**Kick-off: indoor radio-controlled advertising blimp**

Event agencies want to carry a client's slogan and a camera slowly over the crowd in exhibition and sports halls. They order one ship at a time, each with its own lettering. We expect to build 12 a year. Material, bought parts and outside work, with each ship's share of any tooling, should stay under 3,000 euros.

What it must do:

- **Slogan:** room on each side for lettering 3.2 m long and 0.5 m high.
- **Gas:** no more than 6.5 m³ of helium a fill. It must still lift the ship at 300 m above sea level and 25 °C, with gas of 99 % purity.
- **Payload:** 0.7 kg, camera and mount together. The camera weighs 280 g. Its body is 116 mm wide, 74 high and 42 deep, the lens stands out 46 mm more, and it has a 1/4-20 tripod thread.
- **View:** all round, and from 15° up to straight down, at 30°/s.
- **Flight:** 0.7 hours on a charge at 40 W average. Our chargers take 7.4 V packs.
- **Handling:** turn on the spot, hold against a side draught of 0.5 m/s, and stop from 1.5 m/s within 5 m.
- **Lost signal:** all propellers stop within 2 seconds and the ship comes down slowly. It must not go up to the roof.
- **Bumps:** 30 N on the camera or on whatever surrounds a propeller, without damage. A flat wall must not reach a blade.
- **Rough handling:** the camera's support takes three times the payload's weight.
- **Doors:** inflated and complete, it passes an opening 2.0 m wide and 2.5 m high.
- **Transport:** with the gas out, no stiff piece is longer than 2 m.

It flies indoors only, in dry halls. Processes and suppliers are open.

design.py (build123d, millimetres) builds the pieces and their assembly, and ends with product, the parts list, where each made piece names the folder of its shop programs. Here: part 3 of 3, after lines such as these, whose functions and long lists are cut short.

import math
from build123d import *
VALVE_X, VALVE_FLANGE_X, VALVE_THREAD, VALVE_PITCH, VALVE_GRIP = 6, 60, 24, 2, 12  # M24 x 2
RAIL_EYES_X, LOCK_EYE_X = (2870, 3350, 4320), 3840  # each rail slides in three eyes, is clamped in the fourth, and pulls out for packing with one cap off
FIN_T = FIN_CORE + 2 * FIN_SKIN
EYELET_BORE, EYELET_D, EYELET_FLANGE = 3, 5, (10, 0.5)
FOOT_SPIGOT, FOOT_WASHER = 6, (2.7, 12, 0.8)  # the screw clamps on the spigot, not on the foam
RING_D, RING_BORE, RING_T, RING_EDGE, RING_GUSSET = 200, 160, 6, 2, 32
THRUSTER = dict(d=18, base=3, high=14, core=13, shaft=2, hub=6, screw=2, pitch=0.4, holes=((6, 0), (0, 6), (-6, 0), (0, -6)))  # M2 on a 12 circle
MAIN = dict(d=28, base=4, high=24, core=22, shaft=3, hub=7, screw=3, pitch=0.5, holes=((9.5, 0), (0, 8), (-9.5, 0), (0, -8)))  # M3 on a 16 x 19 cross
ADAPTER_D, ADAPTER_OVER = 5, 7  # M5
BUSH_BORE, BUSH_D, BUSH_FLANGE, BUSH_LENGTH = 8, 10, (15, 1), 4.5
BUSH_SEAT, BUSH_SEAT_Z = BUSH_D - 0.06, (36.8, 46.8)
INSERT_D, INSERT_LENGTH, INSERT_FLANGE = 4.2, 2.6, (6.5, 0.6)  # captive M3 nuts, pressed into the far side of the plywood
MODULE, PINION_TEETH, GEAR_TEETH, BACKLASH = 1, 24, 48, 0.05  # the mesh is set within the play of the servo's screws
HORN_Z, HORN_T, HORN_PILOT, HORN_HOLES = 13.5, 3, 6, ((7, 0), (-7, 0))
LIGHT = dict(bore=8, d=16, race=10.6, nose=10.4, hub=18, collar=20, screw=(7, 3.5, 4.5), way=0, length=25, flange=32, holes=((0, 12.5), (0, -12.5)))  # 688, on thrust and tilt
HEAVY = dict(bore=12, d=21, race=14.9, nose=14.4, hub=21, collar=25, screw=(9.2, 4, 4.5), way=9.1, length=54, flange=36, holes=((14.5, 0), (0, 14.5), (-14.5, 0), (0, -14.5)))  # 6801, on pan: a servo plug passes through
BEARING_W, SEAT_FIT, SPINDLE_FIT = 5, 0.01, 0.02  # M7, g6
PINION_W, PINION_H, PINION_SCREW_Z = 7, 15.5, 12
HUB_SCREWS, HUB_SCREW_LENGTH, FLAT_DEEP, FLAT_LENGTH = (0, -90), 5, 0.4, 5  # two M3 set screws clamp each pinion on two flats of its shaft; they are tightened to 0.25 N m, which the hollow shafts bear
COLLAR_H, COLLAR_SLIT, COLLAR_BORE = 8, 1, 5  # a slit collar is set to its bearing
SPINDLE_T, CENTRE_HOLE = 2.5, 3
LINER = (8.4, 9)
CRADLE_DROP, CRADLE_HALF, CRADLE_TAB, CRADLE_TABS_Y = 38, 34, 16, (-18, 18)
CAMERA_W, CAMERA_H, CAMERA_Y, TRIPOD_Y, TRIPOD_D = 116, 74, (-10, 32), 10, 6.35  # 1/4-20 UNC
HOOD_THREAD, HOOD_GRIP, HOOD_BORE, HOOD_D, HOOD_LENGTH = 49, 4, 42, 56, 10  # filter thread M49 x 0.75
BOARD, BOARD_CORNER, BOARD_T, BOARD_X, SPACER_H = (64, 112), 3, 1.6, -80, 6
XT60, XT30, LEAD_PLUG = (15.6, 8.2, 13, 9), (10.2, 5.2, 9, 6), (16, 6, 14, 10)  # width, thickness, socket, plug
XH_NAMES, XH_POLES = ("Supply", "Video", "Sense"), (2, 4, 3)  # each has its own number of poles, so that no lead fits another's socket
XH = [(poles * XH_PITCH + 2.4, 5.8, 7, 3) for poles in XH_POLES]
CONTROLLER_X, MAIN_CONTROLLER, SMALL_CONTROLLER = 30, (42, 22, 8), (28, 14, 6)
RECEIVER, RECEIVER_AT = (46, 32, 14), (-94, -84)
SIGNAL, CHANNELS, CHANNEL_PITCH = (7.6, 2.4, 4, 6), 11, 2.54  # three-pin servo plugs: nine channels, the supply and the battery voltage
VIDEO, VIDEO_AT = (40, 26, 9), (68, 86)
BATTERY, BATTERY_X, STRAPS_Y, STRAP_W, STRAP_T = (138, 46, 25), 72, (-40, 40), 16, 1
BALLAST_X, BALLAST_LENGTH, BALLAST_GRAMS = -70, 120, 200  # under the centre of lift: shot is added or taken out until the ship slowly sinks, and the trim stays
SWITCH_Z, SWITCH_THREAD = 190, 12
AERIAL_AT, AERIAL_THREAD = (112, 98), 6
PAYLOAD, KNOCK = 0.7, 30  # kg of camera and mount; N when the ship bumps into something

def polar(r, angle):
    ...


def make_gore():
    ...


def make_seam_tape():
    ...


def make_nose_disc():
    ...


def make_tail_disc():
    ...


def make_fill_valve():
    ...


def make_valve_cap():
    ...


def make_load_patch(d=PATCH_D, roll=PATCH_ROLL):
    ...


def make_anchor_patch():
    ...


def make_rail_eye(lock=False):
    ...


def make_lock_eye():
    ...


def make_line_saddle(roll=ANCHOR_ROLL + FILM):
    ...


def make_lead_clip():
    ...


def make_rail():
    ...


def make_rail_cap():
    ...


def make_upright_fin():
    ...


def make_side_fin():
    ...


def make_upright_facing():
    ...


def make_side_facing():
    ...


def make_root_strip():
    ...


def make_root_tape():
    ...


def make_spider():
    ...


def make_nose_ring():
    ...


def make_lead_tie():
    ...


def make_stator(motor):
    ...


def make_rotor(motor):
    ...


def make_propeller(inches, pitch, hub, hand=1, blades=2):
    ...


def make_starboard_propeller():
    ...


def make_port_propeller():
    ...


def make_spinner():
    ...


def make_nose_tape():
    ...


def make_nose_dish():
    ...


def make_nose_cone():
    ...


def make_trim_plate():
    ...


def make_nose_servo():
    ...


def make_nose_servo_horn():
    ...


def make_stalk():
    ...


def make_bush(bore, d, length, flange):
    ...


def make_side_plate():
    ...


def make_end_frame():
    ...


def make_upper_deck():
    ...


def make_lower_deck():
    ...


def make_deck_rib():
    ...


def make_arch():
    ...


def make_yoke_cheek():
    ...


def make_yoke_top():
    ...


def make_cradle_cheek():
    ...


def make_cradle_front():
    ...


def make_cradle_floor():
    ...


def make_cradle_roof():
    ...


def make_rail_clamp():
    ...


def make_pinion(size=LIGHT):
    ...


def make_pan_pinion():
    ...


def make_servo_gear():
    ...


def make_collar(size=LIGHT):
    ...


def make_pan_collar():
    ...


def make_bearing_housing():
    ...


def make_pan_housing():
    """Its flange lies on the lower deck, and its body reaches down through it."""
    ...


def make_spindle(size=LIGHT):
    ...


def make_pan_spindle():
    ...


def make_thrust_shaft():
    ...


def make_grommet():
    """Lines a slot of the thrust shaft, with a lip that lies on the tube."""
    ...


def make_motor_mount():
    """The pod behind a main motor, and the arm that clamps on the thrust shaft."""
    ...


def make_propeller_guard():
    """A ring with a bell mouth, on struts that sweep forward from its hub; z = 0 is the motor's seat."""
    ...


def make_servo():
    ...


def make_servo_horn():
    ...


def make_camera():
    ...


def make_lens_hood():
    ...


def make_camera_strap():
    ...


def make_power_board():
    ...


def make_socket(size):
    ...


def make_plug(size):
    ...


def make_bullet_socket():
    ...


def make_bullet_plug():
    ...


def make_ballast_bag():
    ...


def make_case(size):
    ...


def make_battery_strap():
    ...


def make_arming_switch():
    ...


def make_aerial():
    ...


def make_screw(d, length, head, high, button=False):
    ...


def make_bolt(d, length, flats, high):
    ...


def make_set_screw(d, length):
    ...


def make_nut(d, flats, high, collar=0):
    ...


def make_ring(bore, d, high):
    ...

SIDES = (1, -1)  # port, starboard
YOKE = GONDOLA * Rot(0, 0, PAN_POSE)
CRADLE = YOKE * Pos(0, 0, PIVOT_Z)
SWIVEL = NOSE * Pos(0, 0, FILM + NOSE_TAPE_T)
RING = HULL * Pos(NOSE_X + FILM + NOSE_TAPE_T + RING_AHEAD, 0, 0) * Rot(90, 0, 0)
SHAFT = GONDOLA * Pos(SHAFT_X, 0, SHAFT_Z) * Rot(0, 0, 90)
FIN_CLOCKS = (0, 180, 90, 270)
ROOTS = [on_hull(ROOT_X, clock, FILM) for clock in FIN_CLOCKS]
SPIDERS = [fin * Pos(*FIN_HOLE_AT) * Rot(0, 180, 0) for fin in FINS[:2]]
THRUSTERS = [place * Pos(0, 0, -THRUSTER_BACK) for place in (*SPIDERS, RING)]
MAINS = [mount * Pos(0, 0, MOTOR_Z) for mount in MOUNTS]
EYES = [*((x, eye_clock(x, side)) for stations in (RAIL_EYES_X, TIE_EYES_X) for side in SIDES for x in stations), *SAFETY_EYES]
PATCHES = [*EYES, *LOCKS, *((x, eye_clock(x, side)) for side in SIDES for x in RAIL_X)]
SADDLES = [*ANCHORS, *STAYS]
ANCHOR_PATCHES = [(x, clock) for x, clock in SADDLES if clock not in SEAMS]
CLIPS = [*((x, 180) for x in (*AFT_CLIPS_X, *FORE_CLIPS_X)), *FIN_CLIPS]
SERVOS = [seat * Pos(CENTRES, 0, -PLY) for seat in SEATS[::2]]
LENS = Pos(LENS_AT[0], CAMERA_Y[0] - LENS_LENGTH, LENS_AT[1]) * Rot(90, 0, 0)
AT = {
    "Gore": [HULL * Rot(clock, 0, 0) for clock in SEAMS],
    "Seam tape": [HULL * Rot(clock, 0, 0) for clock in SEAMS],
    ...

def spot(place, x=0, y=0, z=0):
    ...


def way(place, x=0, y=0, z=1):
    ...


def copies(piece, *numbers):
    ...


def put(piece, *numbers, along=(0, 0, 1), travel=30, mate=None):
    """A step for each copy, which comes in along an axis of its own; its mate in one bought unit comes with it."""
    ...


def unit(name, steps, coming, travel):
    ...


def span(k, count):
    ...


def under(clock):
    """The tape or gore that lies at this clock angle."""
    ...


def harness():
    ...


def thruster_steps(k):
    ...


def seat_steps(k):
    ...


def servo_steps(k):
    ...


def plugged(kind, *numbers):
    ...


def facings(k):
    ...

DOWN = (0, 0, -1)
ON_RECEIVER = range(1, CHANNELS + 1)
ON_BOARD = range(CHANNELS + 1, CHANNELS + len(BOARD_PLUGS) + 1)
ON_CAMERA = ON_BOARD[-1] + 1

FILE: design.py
def order():
    # Patches are welded to the open gores, and the valve to its disc. Tapes and nose disc are welded on an anvil through the open tail, which is glued shut last.
    steps = []
    for k, place in enumerate(AT["Gore"], 1):
        patches = [step for piece, places in (("Load patch", PATCHES), ("Anchor patch", ANCHOR_PATCHES)) for step, (x, clock) in zip(put(piece), places) if under(clock) == f"Gore-{k}"]
        steps += unit(f"gore {k}", put("Gore", k) + patches, way(place, 0, 1, 1), 700)
    steps += put("Seam tape", travel=700) + put("Nose disc") + unit("tail", put("Tail disc") + put("Fill valve", along=(-1, 0, 0), travel=60) + put("Valve cap"), (-1, 0, 0), 150)
    steps += put("Rail eye", *range(2 * len(RAIL_EYES_X) + 1, len(EYES) + 1)) + put("Line saddle") + put("Lead clip")
    steps += put("Lead socket", 1, along=(0, -1, 0), mate="Lead plug") + put("Lead socket", 2, 3, 4, along=(0, 1, 0), mate="Lead plug")
    for k, root in enumerate(ROOTS, 1):
        facing, near, far = facings(k)
        fin = (put("Upright fin", k) if k < 3 else put("Side fin", k - 2)) + put(facing, near) + put(facing, far, along=DOWN) + put("Eyelet", *span(k, 2))
        fin += put("Root strip", 2 * k - 1) + put("Root strip", 2 * k, along=DOWN) + put("Root tape", k, along=DOWN)
        if k < 3:
            spider = unit(f"tail drive {k}", put("Spider", k) + thruster_steps(k), way(SPIDERS[k - 1], *DOWN), 40)
            fin += spider + put("Spider screw", *span(k, 3)) + put("Spider washer", *span(k, 3)) + put("Spider nut", *span(k, 3))
        steps += unit(f"fin {k}", fin, way(root), 300)

    cone = put("Nose cone") + put("Swivel bush", travel=45) + put("Stalk", along=DOWN, travel=70) + unit("nose ring", put("Nose ring") + thruster_steps(3), (1, 0, 0), 30) + put("Ring screw") + put("Ring nut")
    nose = put("Nose dish") + [{"put": ["Nose servo-1", "Nose servo horn-1"], "path": [way(SWIVEL, 0, 15, 0), way(SWIVEL, 0, 0, 30)]}] + put("Nose screw", 1, 2)
    nose += put("Trim screw", travel=25) + put("Trim plate", travel=35) + put("Trim nut")
    nose += unit("nose cone", cone, (1, 0, 0), 40) + put("Nose screw", 3, 4, 5, travel=10)
    steps += put("Nose tape") + unit("nose unit", nose, (1, 0, 0), 60)

    for k in (1, 2):
        eyes, clamps = copies("Rail eye", *span(k, 3)), copies("Rail clamp", *span(k, 2))
        threaded = [eyes[0], clamps[0], eyes[1], clamps[1], f"Lock eye-{k}", eyes[2]]
        rail = put("Rail", k) + [{"put": threaded, "along": f"Rail-{k}"}] + put("Lock nut", k) + put("Lock screw", k) + put("Rail cap", *span(k, 2))
        steps += unit(f"rail {k}", rail, DOWN, 100)

    pan = put("Pan housing") + put("Pan screw") + put("Pan outer ring", mate="Pan inner ring")
    lower = put("Lower deck") + pan + servo_steps(2) + put("Deck rib", along=(0, 1, 0)) + put("Video transmitter") + put("Aerial", along=DOWN) + put("Aerial nut")
    board = put("Power board") + plugged("Battery") + plugged("Drive") + [step for name in XH_NAMES for step in plugged(name)] + plugged("Signal", *ON_BOARD)
    upper = put("Upper deck") + put("Board insert") + put("Board spacer") + unit("board", board, (0, 0, 1), 30) + put("Board screw") + put("Main controller") + plugged("Bullet") + put("Thruster controller")
    upper += unit("receiver", put("Receiver") + plugged("Signal", *ON_RECEIVER), (0, 0, 1), 30)
    gondola = put("Side plate", 1) + seat_steps(1) + servo_steps(1) + unit("lower deck", lower, (0, -1, 0), 120) + unit("upper deck", upper, (0, -1, 0), 120)
    gondola += unit("rear frame", put("End frame", 1) + put("Arming switch", along=DOWN) + put("Switch nut"), (0, -1, 0), 240) + put("End frame", 2, along=(-1, 0, 0), travel=240)
    gondola += unit("starboard side", put("Side plate", 2) + seat_steps(2), (0, -1, 0), 30)
    gondola += put("Thrust shaft", along=(1, 0, 0), travel=360) + put("Pinion", 1, travel=110) + put("Collar", 1, travel=110) + put("Hub screw", 1, 2, travel=10) + put("Collar screw", 1) + put("Grommet", travel=10)
    for k, side, propeller in zip((1, 2), SIDES, ("Port propeller", "Starboard propeller")):
        drive = put("Motor mount", k) + put("Mount nut", k) + put("Propeller guard", k) + put("Main stator", k, mate="Main rotor") + put("Motor screw", *span(k, 4), travel=55) + put(propeller) + put("Spinner", k)
        gondola += unit(f"main drive {k}", drive, (0, side, 0), 30) + put("Mount screw", k)

    # The cradle is built with its spindles, and the yoke's cheeks slide onto these
    yoke = put("Cradle front") + put("Cradle floor", along=(0, 1, 0)) + put("Cradle roof", along=(0, 1, 0))
    for k, side, hub in zip((1, 2), SIDES, (put("Pinion", 2, along=DOWN, travel=50) + put("Hub screw", 5, 6, travel=10), put("Collar", 2, along=DOWN, travel=50))):
        cheek = put("Cradle cheek", k) + put("Spindle insert", *span(k + 2, 2)) + put("Spindle", k, along=DOWN, travel=55) + put("Spindle screw", *span(k + 2, 2)) + hub
        yoke += unit(f"cradle side {k}", cheek, way(YOKE, side, 0, 0), 30)
    yoke += unit("driven cheek", put("Yoke cheek", 1) + seat_steps(3) + servo_steps(3), way(YOKE, 1, 0, 0), 50) + unit("idle cheek", put("Yoke cheek", 2) + seat_steps(4), way(YOKE, -1, 0, 0), 50)
    top = put("Yoke top") + put("Spindle insert", *span(1, 4)) + put("Pan spindle", along=DOWN, travel=60) + put("Spindle screw", *span(1, 4))
    top += put("Pan pinion", along=DOWN, travel=60) + put("Hub screw", 3, 4, travel=10) + put("Cable liner", along=DOWN, travel=65)
    yoke += unit("yoke top", top, (0, 0, 1), 30) + put("Arch", 1, along=DOWN) + put("Arch", 2) + put("Collar screw", 3, travel=10)
    yoke += unit("camera", put("Camera") + plugged("Signal", ON_CAMERA), way(YOKE, 0, 1, 0), 110) + put("Camera screw") + put("Lens hood")
    gondola += unit("camera mount", yoke, DOWN, 60) + put("Pan collar") + put("Collar screw", 2, travel=10)
    gondola += [{"put": [copy], "path": [[0, 0, 20], [0, -200, 0]]} for copy in ("Battery-1", "Ballast bag-1")] + [{"put": [strap], "in_place": "tied"} for strap in copies("Battery strap") + copies("Camera strap")]
    return steps + unit("gondola", gondola, DOWN, 100) + put("Clamp screw") + put("Clamp washer") + put("Clamp nut")


def joins():
    def each(first, second, how):
        return [[a, b, how] for a in first for b in second]

    def paired(first, second, how):
        return [[a, b, how] for a, b in zip(first, second)]

    def shared(first, second, how):
        """The first go to the second in equal shares."""
        return [[a, second[k * len(second) // len(first)], how] for k, a in enumerate(first)]

    gores, tapes, sides, cheeks = copies("Gore"), copies("Seam tape"), copies("Side plate"), copies("Yoke cheek")
    out = paired(tapes, gores, "weld") + paired(tapes, gores[1:] + gores[:1], "weld") + each(["Nose disc-1"], gores + tapes, "weld") + [["Fill valve-1", "Tail disc-1", "weld"]]  # heat welds
    out += each(["Tail disc-1"], gores + tapes, "glue")  # polyurethane adhesive
    out += paired(copies("Load patch") + copies("Anchor patch"), [under(clock) for x, clock in PATCHES + ANCHOR_PATCHES], "weld") + paired(copies("Rail eye") + copies("Lock eye"), copies("Load patch"), "glue")
    out += paired(copies("Line saddle"), [f"Anchor patch-{ANCHOR_PATCHES.index(at) + 1}" if at in ANCHOR_PATCHES else under(at[1]) for at in SADDLES], "glue")
    out += paired(copies("Lead clip"), [under(clock) for x, clock in CLIPS], "glue") + each([*copies("Lead socket", 1, 2, 4), "Lead plug-3"], [under(180)], "glue")
    for k, (fin, clock) in enumerate(zip(copies("Upright fin") + copies("Side fin"), FIN_CLOCKS), 1):
        faces, strips = copies(*facings(k)), copies("Root strip", *span(k, 2))
        out += each(faces, [fin], "glue") + each(copies("Eyelet", *span(k, 2)), faces[:1], "glue") + paired(strips, faces, "glue")
        out += each([*strips, under(clock)], [f"Root tape-{k}"], "glue")  # the tape is two halves that pull apart
    out += each(["Nose dish-1", "Nose disc-1"], ["Nose tape-1"], "glue")  # so is this disc
    out += paired(copies("Lock eye"), copies("Rail"), "clamp") + shared(copies("Rail clamp"), copies("Rail"), "clamp") + shared(copies("Rail cap"), copies("Rail"), "press")
    out += each(copies("Swivel bush"), ["Nose cone-1"], "press") + paired(copies("Lead tie"), [*copies("Spider"), "Nose ring-1"], "tie")
    out += each(sides + copies("End frame"), ["Upper deck-1", "Lower deck-1"], "glue") + each(sides, copies("End frame"), "glue") + each(copies("Deck rib"), [*sides, "Lower deck-1"], "glue")
    out += each(copies("Arch"), [*cheeks, "Yoke top-1"], "glue")
    out += each([*copies("Cradle cheek"), "Cradle front-1"], ["Cradle floor-1", "Cradle roof-1"], "glue") + each(copies("Cradle cheek"), ["Cradle front-1"], "glue")
    out += shared(copies("Housing insert"), sides + cheeks, "press") + shared(copies("Servo insert"), [sides[0], "Lower deck-1", cheeks[0]], "press") + each(copies("Board insert"), ["Upper deck-1"], "press")
    out += shared(copies("Spindle insert"), ["Yoke top-1", "Yoke top-1", *copies("Cradle cheek")], "press")
    out += paired(copies("Outer ring"), copies("Bearing housing"), "press") + each(copies("Pan outer ring"), ["Pan housing-1"], "press") + each(copies("Motor mount"), ["Thrust shaft-1"], "clamp")
    out += paired([*copies("Collar"), "Pan collar-1"], ["Thrust shaft-1", "Spindle-2", "Pan spindle-1"], "clamp")
    out += paired(copies("Inner ring", 3, 4), copies("Spindle"), "glue") + each(copies("Pan inner ring"), ["Pan spindle-1"], "glue")  # medium-strength retaining compound, which lets them be drawn off
    out += [["Cable liner-1", "Pan spindle-1", "glue"]] + each(copies("Grommet"), ["Thrust shaft-1"], "glue")
    out += each([*copies("Battery socket"), *copies("Drive socket"), *(f"{name} socket-1" for name in XH_NAMES), *copies("Signal socket", *ON_BOARD)], ["Power board-1"], "solder")
    out += each(copies("Signal socket", *ON_RECEIVER), ["Receiver-1"], "solder") + [[f"Signal socket-{ON_CAMERA}", "Camera-1", "solder"]]  # these units are sold with their sockets
    out += shared(copies("Bullet socket"), copies("Main controller"), "solder")
    out += each([*copies("Main controller"), *copies("Thruster controller"), "Receiver-1"], ["Upper deck-1"], "glue") + [["Video transmitter-1", "Lower deck-1", "glue"]]  # foam tape that peels off
    out += shared(copies("Battery strap"), ["Battery-1", "Ballast bag-1"], "tie") + each(copies("Battery strap"), ["Lower deck-1"], "tie")
    return out + each(["Camera strap-1"], ["Camera-1", "Cradle floor-1"], "tie")  # all straps are closed by hook and loop


def made(material, finish, *names):
    return {name: {"folder": name.lower().replace(" ", "_"), "material": material, "finish": finish} for name in names}


def bought(what, finish, material, grams, *threads):
    return {"bought": what, "finish": finish, "material": material, "grams": grams, **({"threads": list(threads)} if threads else {})}


def thread(male, d, pitch, start, end):
    return {"male": male, "d": d, "pitch": pitch, "from": start, "to": end}


def motor(name, what, size, grams):
    base = [thread(False, size["screw"], size["pitch"], [*hole, 0], [*hole, size["base"]]) for hole in size["holes"]]
    adapter = thread(True, ADAPTER_D, 0.8, [0, 0, size["high"] + size["hub"] - 1], [0, 0, size["high"] + size["hub"] + ADAPTER_OVER])
    return {f"{name} stator": bought(what, "black paint", "aluminium 6061-T6", grams[0], *base), f"{name} rotor": bought(what, "aluminium", "aluminium 6061-T6", grams[1], adapter)}


def stock_pinion(size, grams):
    tapped = [thread(False, 3, 0.5, *([*polar(d / 2, angle), PINION_SCREW_Z] for d in (size["hub"], size["bore"]))) for angle in HUB_SCREWS]
    return bought(f"spur gear with set-screw hub, module {MODULE}, {PINION_TEETH} teeth, bore {size['bore']} H7", "aluminium", "aluminium 6061-T6", grams, *tapped)


def stock_collar(size, grams):
    x, seat, z = size["screw"]
    tapped = thread(False, 2.5, 0.45, [x, -COLLAR_SLIT / 2, z], [x, 3 - size["collar"] / 2, z])
    return bought(f"slit clamp collar with bearing shoulder, bore {size['bore']} H7", "aluminium", "aluminium 6061-T6", grams, tapped)


def connector(name, what, finish, grams):
    return {f"{name} {part}": bought(what, finish, "PA6", grams) for part in ("socket", "plug")}


def hinge(name, on, place, axis=None, turns=None, moves=None):
    return {"name": name, "type": "hinge", "on": on, "moves": moves or name, "at": tuple(place.position), "axis": axis or way(place), **({"range": turns} if turns else {})}


if __name__ == "__main__":
    def placed(piece, shape):
        return [place * shape for place in AT[piece]]

    m3x6, m3x8, m3x10, m3x12, m3x16 = (make_screw(3, length, 5.7, 1.65, True) for length in (6, 8, 10, 12, 16))
    m3_insert = make_bush(3, INSERT_D, INSERT_LENGTH, INSERT_FLANGE)
    m3_nut, m25_nut = make_nut(3, 5.5, 2.4, 4), make_nut(2.5, 5, 2, 2.75)
    assembly = Compound(children=[
        *placed("Gore", make_gore()),  # Gore
        *placed("Seam tape", make_seam_tape()),  # Seam tape
        *placed("Nose disc", make_nose_disc()),  # Nose disc
        *placed("Tail disc", make_tail_disc()),  # Tail disc

        *placed("Fill valve", make_fill_valve()),  # Fill valve
        *placed("Valve cap", make_valve_cap()),  # Valve cap
        *placed("Load patch", make_load_patch()),  # Load patch
        *placed("Rail eye", make_rail_eye()),  # Rail eye
        *placed("Lock eye", make_lock_eye()),  # Lock eye
        *placed("Lock screw", m3x12),  # Lock screw
        *placed("Lock nut", m3_nut),  # Lock nut
        *placed("Anchor patch", make_anchor_patch()),  # Anchor patch
        *placed("Line saddle", make_line_saddle()),  # Line saddle
        *placed("Lead clip", make_lead_clip()),  # Lead clip
        *placed("Lead socket", make_socket(LEAD_PLUG)),  # Lead socket
        *placed("Lead plug", make_plug(LEAD_PLUG)),  # Lead plug
        *placed("Rail", make_rail()),  # Rail
        *placed("Rail cap", make_rail_cap()),  # Rail cap
        *placed("Upright fin", make_upright_fin()),  # Upright fin
        *placed("Side fin", make_side_fin()),  # Side fin
        *placed("Upright facing", make_upright_facing()),  # Upright facing
        *placed("Side facing", make_side_facing()),  # Side facing
        *placed("Eyelet", make_bush(EYELET_BORE, EYELET_D, FIN_T, EYELET_FLANGE)),  # Eyelet
        *placed("Root tape", make_root_tape()),  # Root tape
        *placed("Root strip", make_root_strip()),  # Root strip
        *placed("Spider", make_spider()),  # Spider
        *placed("Spider screw", make_screw(2.5, 14, 4.7, 1.4, True)),  # Spider screw
        *placed("Spider washer", make_ring(*FOOT_WASHER)),  # Spider washer
        *placed("Spider nut", m25_nut),  # Spider nut
        *placed("Thruster stator", make_stator(THRUSTER)),  # Thruster stator
        *placed("Thruster rotor", make_rotor(THRUSTER)),  # Thruster rotor
        *placed("Thruster screw", make_screw(2, 5, 3.8, 2)),  # Thruster screw
        *placed("Thruster propeller", make_propeller(5, 3, THRUSTER["hub"])),  # Thruster propeller
        *placed("Propeller nut", make_nut(5, 8, 4.7, 6.2)),  # Propeller nut
        *placed("Lead tie", make_lead_tie()),  # Lead tie
        *placed("Nose tape", make_nose_tape()),  # Nose tape
        *placed("Nose dish", make_nose_dish()),  # Nose dish
        *placed("Nose cone", make_nose_cone()),  # Nose cone
        *placed("Trim plate", make_trim_plate()),  # Trim plate
        *placed("Trim screw", make_bolt(3, 20, 5.5, 2)),  # Trim screw
        *placed("Trim nut", m3_nut),  # Trim nut
        *placed("Nose servo", make_nose_servo()),  # Nose servo
        *placed("Nose servo horn", make_nose_servo_horn()),  # Nose servo horn
        *placed("Nose screw", make_screw(2.2, 6.5, 4.2, 1.8, True)),  # Nose screw
        *placed("Swivel bush", make_bush(BUSH_BORE, BUSH_D, BUSH_LENGTH, BUSH_FLANGE)),  # Swivel bush
        *placed("Stalk", make_stalk()),  # Stalk
        *placed("Nose ring", make_nose_ring()),  # Nose ring
        *placed("Ring screw", make_screw(2.5, 20, 4.7, 1.4, True)),  # Ring screw
        *placed("Ring nut", m25_nut),  # Ring nut
        *placed("Side plate", make_side_plate()),  # Side plate
        *placed("End frame", make_end_frame()),  # End frame
        *placed("Upper deck", make_upper_deck()),  # Upper deck
        *placed("Lower deck", make_lower_deck()),  # Lower deck
        *placed("Deck rib", make_deck_rib()),  # Deck rib
        *placed("Rail clamp", make_rail_clamp()),  # Rail clamp
        *placed("Clamp screw", m3x16),  # Clamp screw
        *placed("Clamp washer", make_ring(3.2, 7, 0.5)),  # Clamp washer
        *placed("Clamp nut", m3_nut),  # Clamp nut
        *placed("Bearing housing", make_bearing_housing()),  # Bearing housing
        *placed("Outer ring", make_ring(LIGHT["race"] + 0.2, LIGHT["d"], BEARING_W)),  # Outer ring
        *placed("Inner ring", make_ring(LIGHT["bore"], LIGHT["race"], BEARING_W)),  # Inner ring
        *placed("Housing screw", m3x6),  # Housing screw
        *placed("Housing insert", m3_insert),  # Housing insert
        *placed("Pan housing", make_pan_housing()),  # Pan housing
        *placed("Pan outer ring", make_ring(HEAVY["race"] + 0.2, HEAVY["d"], BEARING_W)),  # Pan outer ring
        *placed("Pan inner ring", make_ring(HEAVY["bore"], HEAVY["race"], BEARING_W)),  # Pan inner ring
        *placed("Pan screw", m3x8),  # Pan screw
        *placed("Servo", make_servo()),  # Servo
        *placed("Servo horn", make_servo_horn()),  # Servo horn
        *placed("Servo screw", m3x6),  # Servo screw
        *placed("Servo insert", m3_insert),  # Servo insert
        *placed("Servo gear", make_servo_gear()),  # Servo gear
        *placed("Gear screw", m3x8),  # Gear screw
        *placed("Pinion", make_pinion()),  # Pinion
        *placed("Pan pinion", make_pan_pinion()),  # Pan pinion
        *placed("Collar", make_collar()),  # Collar
        *placed("Pan collar", make_pan_collar()),  # Pan collar
        *placed("Hub screw", make_set_screw(3, HUB_SCREW_LENGTH)),  # Hub screw
        *placed("Collar screw", make_screw(2.5, 8, 4.5, 2.5)),  # Collar screw
        *placed("Spindle", make_spindle()),  # Spindle
        *placed("Pan spindle", make_pan_spindle()),  # Pan spindle
        *placed("Cable liner", make_ring(*LINER, HEAVY["length"] + SPINDLE_T + 2)),  # Cable liner
        *placed("Spindle screw", m3x6),  # Spindle screw
        *placed("Spindle insert", m3_insert),  # Spindle insert
        *placed("Thrust shaft", make_thrust_shaft()),  # Thrust shaft
        *placed("Grommet", make_grommet()),  # Grommet
        *placed("Motor mount", make_motor_mount()),  # Motor mount
        *placed("Mount screw", m3x16),  # Mount screw
        *placed("Mount nut", m3_nut),  # Mount nut
        *placed("Propeller guard", make_propeller_guard()),  # Propeller guard
        *placed("Main stator", make_stator(MAIN)),  # Main stator
        *placed("Main rotor", make_rotor(MAIN)),  # Main rotor
        *placed("Motor screw", m3x10),  # Motor screw
        *placed("Port propeller", make_port_propeller()),  # Port propeller
        *placed("Starboard propeller", make_starboard_propeller()),  # Starboard propeller
        *placed("Spinner", make_spinner()),  # Spinner
        *placed("Arch", make_arch()),  # Arch
        *placed("Yoke cheek", make_yoke_cheek()),  # Yoke cheek
        *placed("Yoke top", make_yoke_top()),  # Yoke top
        *placed("Cradle cheek", make_cradle_cheek()),  # Cradle cheek
        *placed("Cradle floor", make_cradle_floor()),  # Cradle floor
        *placed("Cradle front", make_cradle_front()),  # Cradle front
        *placed("Cradle roof", make_cradle_roof()),  # Cradle roof
        *placed("Camera", make_camera()),  # Camera
        *placed("Lens hood", make_lens_hood()),  # Lens hood
        *placed("Camera screw", make_screw(TRIPOD_D, 8, 14, 3.5)),  # Camera screw
        *placed("Camera strap", make_camera_strap()),  # Camera strap
        *placed("Power board", make_power_board()),  # Power board
        *placed("Board spacer", make_ring(3.2, 6, SPACER_H)),  # Board spacer
        *placed("Board screw", m3x12),  # Board screw
        *placed("Board insert", m3_insert),  # Board insert
        *placed("Battery socket", make_socket(XT60)),  # Battery socket
        *placed("Battery plug", make_plug(XT60)),  # Battery plug
        *placed("Drive socket", make_socket(XT30)),  # Drive socket
        *placed("Drive plug", make_plug(XT30)),  # Drive plug
        *placed("Supply socket", make_socket(XH[0])),  # Supply socket
        *placed("Supply plug", make_plug(XH[0])),  # Supply plug
        *placed("Video socket", make_socket(XH[1])),  # Video socket
        *placed("Video plug", make_plug(XH[1])),  # Video plug
        *placed("Sense socket", make_socket(XH[2])),  # Sense socket
        *placed("Sense plug", make_plug(XH[2])),  # Sense plug
        *placed("Signal socket", make_socket(SIGNAL)),  # Signal socket
        *placed("Signal plug", make_plug(SIGNAL)),  # Signal plug
        *placed("Bullet socket", make_bullet_socket()),  # Bullet socket
        *placed("Bullet plug", make_bullet_plug()),  # Bullet plug
        *placed("Main controller", make_case(MAIN_CONTROLLER)),  # Main controller
        *placed("Thruster controller", make_case(SMALL_CONTROLLER)),  # Thruster controller
        *placed("Receiver", make_case(RECEIVER)),  # Receiver
        *placed("Video transmitter", make_case(VIDEO)),  # Video transmitter
        *placed("Battery", make_case(BATTERY)),  # Battery
        *placed("Ballast bag", make_ballast_bag()),  # Ballast bag
        *placed("Battery strap", make_battery_strap()),  # Battery strap
        *placed("Arming switch", make_arming_switch()),  # Arming switch
        *placed("Switch nut", make_nut(SWITCH_THREAD, 14, 2.5)),  # Switch nut
        *placed("Aerial", make_aerial()),  # Aerial
        *placed("Aerial nut", make_nut(AERIAL_THREAD, 10, 3)),  # Aerial nut
    ])

    servo = "standard high-voltage servo 7.4 V 1.2 N m, 1.6 A at stall, 180 degrees, with aluminium disc horn"
    micro = "micro high-voltage servo 7.4 V 0.22 N m, 0.6 A at stall, 180 degrees, with two-arm horn"
    valve = "two-stage helium fill valve with weld flange and screw cap"
    switch = "toggle switch 12 V 30 A with panel nut"
    tilt_axis = way(YOKE, 1, 0, 0)
    propellers = ("upper tail propeller", "lower tail propeller", "nose propeller")
    geared = ("thrust", "pan", "tilt")
    axes = ("thrust tilt", "camera pan", "camera tilt")
    product = {
        "name": "Indoor radio-controlled advertising blimp",
        "yearly": 12,
        "balances": True,
        "stands": False,
        "pieces": {
            **made("fabric", "white plastic", "Gore", "Nose disc", "Tail disc", "Load patch", "Anchor patch"),  # gas-tight polyurethane film, whose cut edges don't fray
            **made("foam", "white plastic", "Upright fin", "Side fin", "Root strip"),
            **made("PET", "white plastic", "Upright facing", "Side facing"),
            **made("PA12", "white plastic", "Line saddle", "Lead clip", "Spider", "Nose dish", "Nose cone", "Nose ring"),
            **made("PA12", "grey plastic", "Motor mount"),
            **made("PA12", "black plastic", "Rail eye", "Lock eye", "Rail clamp", "Propeller guard"),
            **made("plywood", "maple", "Side plate", "End frame", "Upper deck", "Lower deck", "Deck rib", "Arch", "Yoke cheek", "Yoke top", "Cradle cheek", "Cradle floor", "Cradle front", "Cradle roof"),
            **made("stainless steel 304", "stainless steel", "Trim plate"),
            **made("aluminium 6061-T6", "aluminium", "Stalk", "Bearing housing", "Pan housing"),
            **made("aluminium 7075-T6", "aluminium", "Spindle", "Pan spindle", "Thrust shaft"),
            **made("aluminium 6061-T6", "black anodised aluminium", "Rail"),
            **made("FR4", "green", "Power board"),
            "Seam tape": bought("polyurethane seam tape 15 mm, cut from the roll", "white plastic", "fabric", 11.3),
            "Fill valve": bought(valve, "white plastic", "TPU", 12, thread(True, VALVE_THREAD, VALVE_PITCH, [VALVE_X, 0, 0], [VALVE_X + VALVE_GRIP + 4, 0, 0])),
            "Valve cap": bought(valve, "#40201c plastic", "PP", 5, thread(False, VALVE_THREAD, VALVE_PITCH, [0, 0, -VALVE_GRIP], [0, 0, 0])),
            "Root tape": bought("self-adhesive hook-and-loop tape 25 mm, mated", "white plastic", "PA6", 6),
            "Nose tape": bought("self-adhesive hook-and-loop disc 100 mm, mated", "white plastic", "PA6", 4.5),
            "Ballast bag": bought("zipped ballast bag for up to 600 g of steel shot", "dark grey plastic", "mild steel S235", BALLAST_GRAMS),
            "Rail cap": bought("round soft end cap for tube 8", "black plastic", "TPU", 0.8),
            "Eyelet": bought("flanged nylon bush 3 x 5 x 6", "white plastic", "PA6", 0.1),
            **dict.fromkeys(("Housing insert", "Servo insert", "Spindle insert", "Board insert"),
                            bought("flanged knurled press-in insert M3", "zinc steel", "free-cutting steel 11SMnPb30", 0.25, thread(False, 3, 0.5, [0, 0, -INSERT_LENGTH], [0, 0, INSERT_FLANGE[1]]))),
            **motor("Thruster", "brushless outrunner motor 1306, 1850 rpm/V, 7.4 V 15 W", THRUSTER, (7, 5)),
            **motor("Main", "brushless outrunner motor 2208, 1400 rpm/V, 7.4 V 50 W", MAIN, (19, 14)),
            "Thruster propeller": bought("reversible propeller 5 x 3", "light grey plastic", "PC", 2),
            "Port propeller": bought("three-blade propeller 6 x 4.5, right-hand", "black plastic", "PA6-GF30", 6),
            "Starboard propeller": bought("three-blade propeller 6 x 4.5, left-hand", "black plastic", "PA6-GF30", 6),
            "Spinner": bought("spinner nut M5 with nylon lock insert, 20 x 22", "aluminium", "aluminium 6061-T6", 6, thread(False, ADAPTER_D, 0.8, [0, 0, 0], [0, 0, ADAPTER_OVER + 2])),
            "Servo gear": bought("spur gear for a servo's disc horn, module 1, 48 teeth", "white plastic", "acetal (POM)", 10),
            "Pinion": stock_pinion(LIGHT, 11),
            "Pan pinion": stock_pinion(HEAVY, 11),
            "Collar": stock_collar(LIGHT, 4.5),
            "Pan collar": stock_collar(HEAVY, 6.5),
            "Servo": bought(servo, "black plastic", "PA6-GF30", 50),
            "Servo horn": bought(servo, "aluminium", "aluminium 6061-T6", 5, *(thread(False, 3, 0.5, [*hole, HORN_Z], [*hole, HORN_Z - HORN_T]) for hole in HORN_HOLES)),
            "Nose servo": bought(micro, "black plastic", "ABS", 12),
            "Nose servo horn": bought(micro, "white plastic", "PA6", 1),
            "Swivel bush": bought("flanged polymer plain bearing 8 x 10 x 5.5", "dark grey plastic", "acetal (POM)", 0.4),
            "Camera": bought("video camera with zoom lens, 7.4 V 2 W", "black plastic", "ABS", 280, thread(False, TRIPOD_D, 1.27, [0, TRIPOD_Y, -CRADLE_DROP], [0, TRIPOD_Y, 7 - CRADLE_DROP]),
                             thread(False, HOOD_THREAD, 0.75, list(spot(LENS)), list(spot(LENS, z=-HOOD_GRIP - 1)))),
            "Lens hood": bought("screw-in lens hood M49 x 0.75", "aluminium", "aluminium 6061-T6", 9, thread(True, HOOD_THREAD, 0.75, [0, 0, 0], [0, 0, -HOOD_GRIP])),
            "Camera screw": bought("tripod screw 1/4-20 x 8", "stainless steel", "stainless steel 304", 5, thread(True, TRIPOD_D, 1.27, [0, 0, 0], [0, 0, -8])),
            **connector("Battery", "XT60 connector 60 A", "yellow plastic", 3.5),
            **connector("Drive", "XT30 connector 15 A", "yellow plastic", 1),
            **{piece: entry for name, poles in zip(XH_NAMES, XH_POLES) for piece, entry in connector(name, f"JST XH connector, {poles} poles, 3 A", "white plastic", 0.3).items()},
            **connector("Signal", "servo connector, 3 poles at 2.54, 3 A", "black plastic", 0.2),
            **{f"Bullet {part}": bought("insulated bullet connector 2 mm, 20 A", "black plastic", "brass C360", 0.2) for part in ("socket", "plug")},
            **connector("Lead", "in-line connector, 6 poles, 5 A", "white plastic", 1.5),
            "Main controller": bought("reversing brushless speed controller 7.4 V 12 A", "dark grey plastic", "FR4", 10),
            "Thruster controller": bought("reversing brushless speed controller 7.4 V 6 A", "dark grey plastic", "FR4", 5),
            "Receiver": bought("radio receiver 2.4 GHz, 9 channels, 5 V, with failsafe and a telemetry input for the battery voltage", "black plastic", "ABS", 14),
            "Video transmitter": bought("video transmitter 5.8 GHz, 7.4 V 1 W", "aluminium", "aluminium 6061-T6", 16),
            "Battery": bought("lithium-polymer battery 7.4 V 5000 mAh 40 A with a built-in circuit that protects and balances it and reads its thermistor", "#8c7aa0 plastic", "PVC", 270),
            **dict.fromkeys(("Battery strap", "Camera strap"), bought("hook-and-loop strap 16 mm", "black plastic", "fabric", 2)),
            "Arming switch": bought(switch, "black plastic", "bakelite", 18, thread(True, SWITCH_THREAD, 0.75, [0, 0, 0], [0, 0, 10])),
            "Switch nut": bought(switch, "chrome", "brass C360", 1, thread(False, SWITCH_THREAD, 0.75, [0, 0, 0], [0, 0, 2.5])),
            "Aerial": bought("aerial 5.8 GHz on a 500 mm coaxial lead with bulkhead socket", "#40282c plastic", "PVC", 14, thread(True, AERIAL_THREAD, 0.75, [0, 0, 0], [0, 0, 10])),
            "Lead tie": bought("cable tie 2.5 x 100, cut flush", "white plastic", "PA6", 0.15),
            "Grommet": bought("oval lip grommet for a slot 23 x 4.6", "black plastic", "TPU", 0.1),
            "Cable liner": bought("nylon sleeving 9 x 8.4, cut to length", "white plastic", "PA6", 0.5),
            "Spider washer": bought("large nylon washer 2.7 x 12 x 0.8", "white plastic", "PA6", 0.1),
            "Board spacer": bought("nylon spacer 3.2 x 6 x 6", "white plastic", "PA6", 0.2),
            **{name: {"bought": standard} for standard, names in {
                "BEARING 688": ("Outer ring", "Inner ring"),
                "BEARING 6801": ("Pan outer ring", "Pan inner ring"),
                "ISO4762 M2x5": ("Thruster screw",),
                "ISO7380 M2.5x14": ("Spider screw",),
                "ISO7380 M2.5x20": ("Ring screw",),
                "ISO4762 M2.5x8": ("Collar screw",),
                "ISO4026 M3x5": ("Hub screw",),
                "ISO7380 M3x6": ("Housing screw", "Servo screw", "Spindle screw"),
                "ISO7380 M3x8": ("Gear screw", "Pan screw"),
                "ISO7380 M3x10": ("Motor screw",),
                "ISO7380 M3x12": ("Lock screw", "Board screw"),
                "ISO7380 M3x16": ("Clamp screw", "Mount screw"),
                "ISO4017 M3x20": ("Trim screw",),
                "TAPPING 2.2x6.5": ("Nose screw",),
                "ISO10511 M2.5": ("Spider nut", "Ring nut"),
                "ISO10511 M3": ("Clamp nut", "Lock nut", "Mount nut", "Trim nut"),
                "ISO7040 M5": ("Propeller nut",),
                "ISO4035 M6x0.75": ("Aerial nut",),
                "ISO7089 M3": ("Clamp washer",),
            }.items() for name in names},
        },
        "bodies": {
            "hull": copies("Gore"),
            "thrust": ["Thrust shaft-1", "Pinion-1", "Collar-1", *copies("Hub screw", 1, 2), "Collar screw-1", *copies("Grommet"), *copies("Inner ring", 1, 2),
                       *(copy for piece in ("Motor mount", "Mount screw", "Mount nut", "Propeller guard", "Main stator", "Motor screw") for copy in copies(piece))],
            "port propeller": ["Main rotor-1", "Port propeller-1", "Spinner-1"],
            "starboard propeller": ["Main rotor-2", "Starboard propeller-1", "Spinner-2"],
            "yoke": [*copies("Arch"), *copies("Yoke cheek"), "Yoke top-1", "Pan spindle-1", "Cable liner-1", "Pan pinion-1", "Pan collar-1", *copies("Hub screw", 3, 4), "Collar screw-2", *copies("Pan inner ring"),
                     *copies("Spindle screw", *span(1, 4)), *copies("Spindle insert", *span(1, 4)), *copies("Bearing housing", 3, 4), *copies("Outer ring", 3, 4), *copies("Housing screw", *span(2, 4)),
                     *copies("Housing insert", *span(2, 4)), "Servo-3", *copies("Servo screw", *span(3, 4)), *copies("Servo insert", *span(3, 4))],
            "cradle": [*copies("Cradle cheek"), "Cradle floor-1", "Cradle front-1", "Cradle roof-1", "Camera-1", "Lens hood-1", "Camera screw-1", "Camera strap-1", f"Signal socket-{ON_CAMERA}", f"Signal plug-{ON_CAMERA}", *copies("Spindle"),
                       *copies("Spindle screw", *span(2, 4)), *copies("Spindle insert", *span(2, 4)), "Pinion-2", "Collar-2", *copies("Hub screw", 5, 6), "Collar screw-3", *copies("Inner ring", 3, 4)],
            **{f"{name} servo": [f"Servo horn-{k}", f"Servo gear-{k}", *copies("Gear screw", *span(k, 2))] for k, name in enumerate(geared, 1)},
            "valve cap": ["Valve cap-1"],
            "nose": ["Nose servo horn-1", "Stalk-1", "Nose ring-1", "Ring screw-1", "Ring nut-1", "Lead tie-3", "Thruster stator-3", *copies("Thruster screw", *span(3, 4))],
            **{name: [f"Thruster rotor-{k}", f"Thruster propeller-{k}", f"Propeller nut-{k}"] for k, name in enumerate(propellers, 1)},
        },
        "joins": joins(),
        "joints": [
            hinge("thrust tilt", "hull", SHAFT, (0, 1, 0), [-120, 120], "thrust"),
            hinge("thrust servo", "hull", SERVOS[0], (0, 1, 0)),
            hinge("port propeller", "thrust", MAINS[0]),
            hinge("starboard propeller", "thrust", MAINS[1]),
            hinge("camera pan", "hull", YOKE, (0, 0, 1), [-180, 180], "yoke"),
            hinge("pan servo", "hull", SERVOS[1], (0, 0, 1)),
            hinge("camera tilt", "yoke", CRADLE, tilt_axis, [-20, 100], "cradle"),
            hinge("tilt servo", "yoke", SERVOS[2], tilt_axis),
            hinge("nose swivel", "hull", SWIVEL * Pos(0, 0, BUSH_SEAT_Z[0]), (1, 0, 0), [-90, 90], "nose"),
            *(hinge(name, on, place) for name, on, place in zip(propellers, ("hull", "hull", "nose"), THRUSTERS)),
            {**hinge("valve cap", "hull", AT["Valve cap"][0], turns=[0, 360 * VALVE_GRIP / VALVE_PITCH]), "type": "screw", "pitch": VALVE_PITCH, "comes_out": True},
        ],
        "couples": [{"follows": f"{name} servo", "drive": axis, "ratio": -PINION_TEETH / GEAR_TEETH, "between": [f"Servo gear-{k}", pinion]}
                    for k, (name, axis, pinion) in enumerate(zip(geared, axes, ("Pinion-1", "Pan pinion-1", "Pinion-2")), 1)],
        "drives": [
            *({"joint": axis, "by": [f"Servo-{k}", f"Servo horn-{k}"], "rated": 0.45, "peak": 0.54, "speed": speed} for k, (axis, speed) in enumerate(zip(axes, (90, 30, 30)), 1)),
            {"joint": "nose swivel", "by": ["Nose servo-1", "Nose servo horn-1"], "rated": 0.18, "peak": 0.22, "speed": 90},
            *({"joint": f"{side} propeller", "by": [f"Main stator-{k}", f"Main rotor-{k}"], "rated": 0.04, "peak": 0.046, "speed": 9000 * 6} for k, side in enumerate(("port", "starboard"), 1)),
            *({"joint": name, "by": [f"Thruster stator-{k}", f"Thruster rotor-{k}"], "rated": 0.008, "peak": 0.01, "speed": 10000 * 6} for k, name in enumerate(propellers, 1)),
        ],
        "tools": [{"on": "Cradle floor-1", "at": tuple(CRADLE.position), "payload_kg": PAYLOAD}],
        # Rails:
        #   7.4 V, 26 A peak: battery > XT60 > 30 A fuse > arming switch > a fuse for each outlet. The switch cuts every drive.
        #   5 V, 0.1 A: regulator on the power board > two-pole XH lead > the receiver alone. It holds down to 5.3 V, well under the battery's cut-off.
        # Loads:
        #   Main motors, 7 A each: 10 A fuses, XT30, reversing 12 A controllers, bullets, three cores through the thrust shaft. Astern, their propellers give about half the thrust.
        #   Tail motors, 2 A each: 4 A fuses, XT30, reversing 6 A controllers, three-core belly leads through the aft and tail plugs.
        #   Nose motor, 2 A: 4 A fuse, XT30, reversing 6 A controller, three-core belly lead through the fore and nose plugs, with a loop at the swivel.
        #   Controllers: one receiver channel each; on loss of signal the receiver sets all five to zero within a second.
        #   Thrust, pan and tilt servos, 1.6 A each, and swivel servo, 0.6 A, each with its potentiometer: a 3 A fuse and an outlet each on the 7.4 V rail; the receiver sends them signal and ground only.
        #   The tilt servo's lead runs through the pan spindle, the swivel servo's through the fore and nose plugs.
        #   Battery voltage: 470 ohm from the armed rail > three-pole XH lead > the receiver's telemetry input; the pilot is warned at 7 V.
        "cables": harness(),
        "order": order(),
        "show": [
            {"move": {"thrust tilt": -90, "port propeller": 720, "starboard propeller": -720}, "seconds": 1.2},
            {"move": {"thrust tilt": 0, "port propeller": 1800, "starboard propeller": -1800, "camera tilt": 60}, "seconds": 1.2},
            {"move": {**dict.fromkeys(propellers, 1440), "camera pan": 170}, "seconds": 1.6},
            {"move": {**dict.fromkeys(propellers, 2520), "nose swivel": 90, "thrust tilt": 90, "port propeller": 2880, "starboard propeller": -2880, "camera pan": -40}, "seconds": 1.4},
            {"move": {"nose swivel": 0, "thrust tilt": 0, "port propeller": 1800, "starboard propeller": -1800, "camera pan": 0, "camera tilt": 0}, "seconds": 1.2},
        ],
        "spec": {"grams": 5800, "volts": 7.4, "watts": 40, "run_hours": 0.7, "loads": [
            {"on": "Cradle floor-1", "newtons": 3 * PAYLOAD * 9.81, "way": [0, 0, -1]},
            *({"on": "Cradle floor-1", "newtons": KNOCK, "way": side} for side in ([1, 0, 0], [0, 1, 0])),
            {"on": "Main stator-1", "newtons": KNOCK, "way": [-1, 0, 0]},
            {"on": "Propeller guard-1", "newtons": KNOCK, "way": [-1, 0, 0]},
            {"on": "Nose ring-1", "newtons": KNOCK, "way": [0, 1, 0], "at": tuple(spot(RING, RING_D / 2 - RING_EDGE))},
        ]},
    }
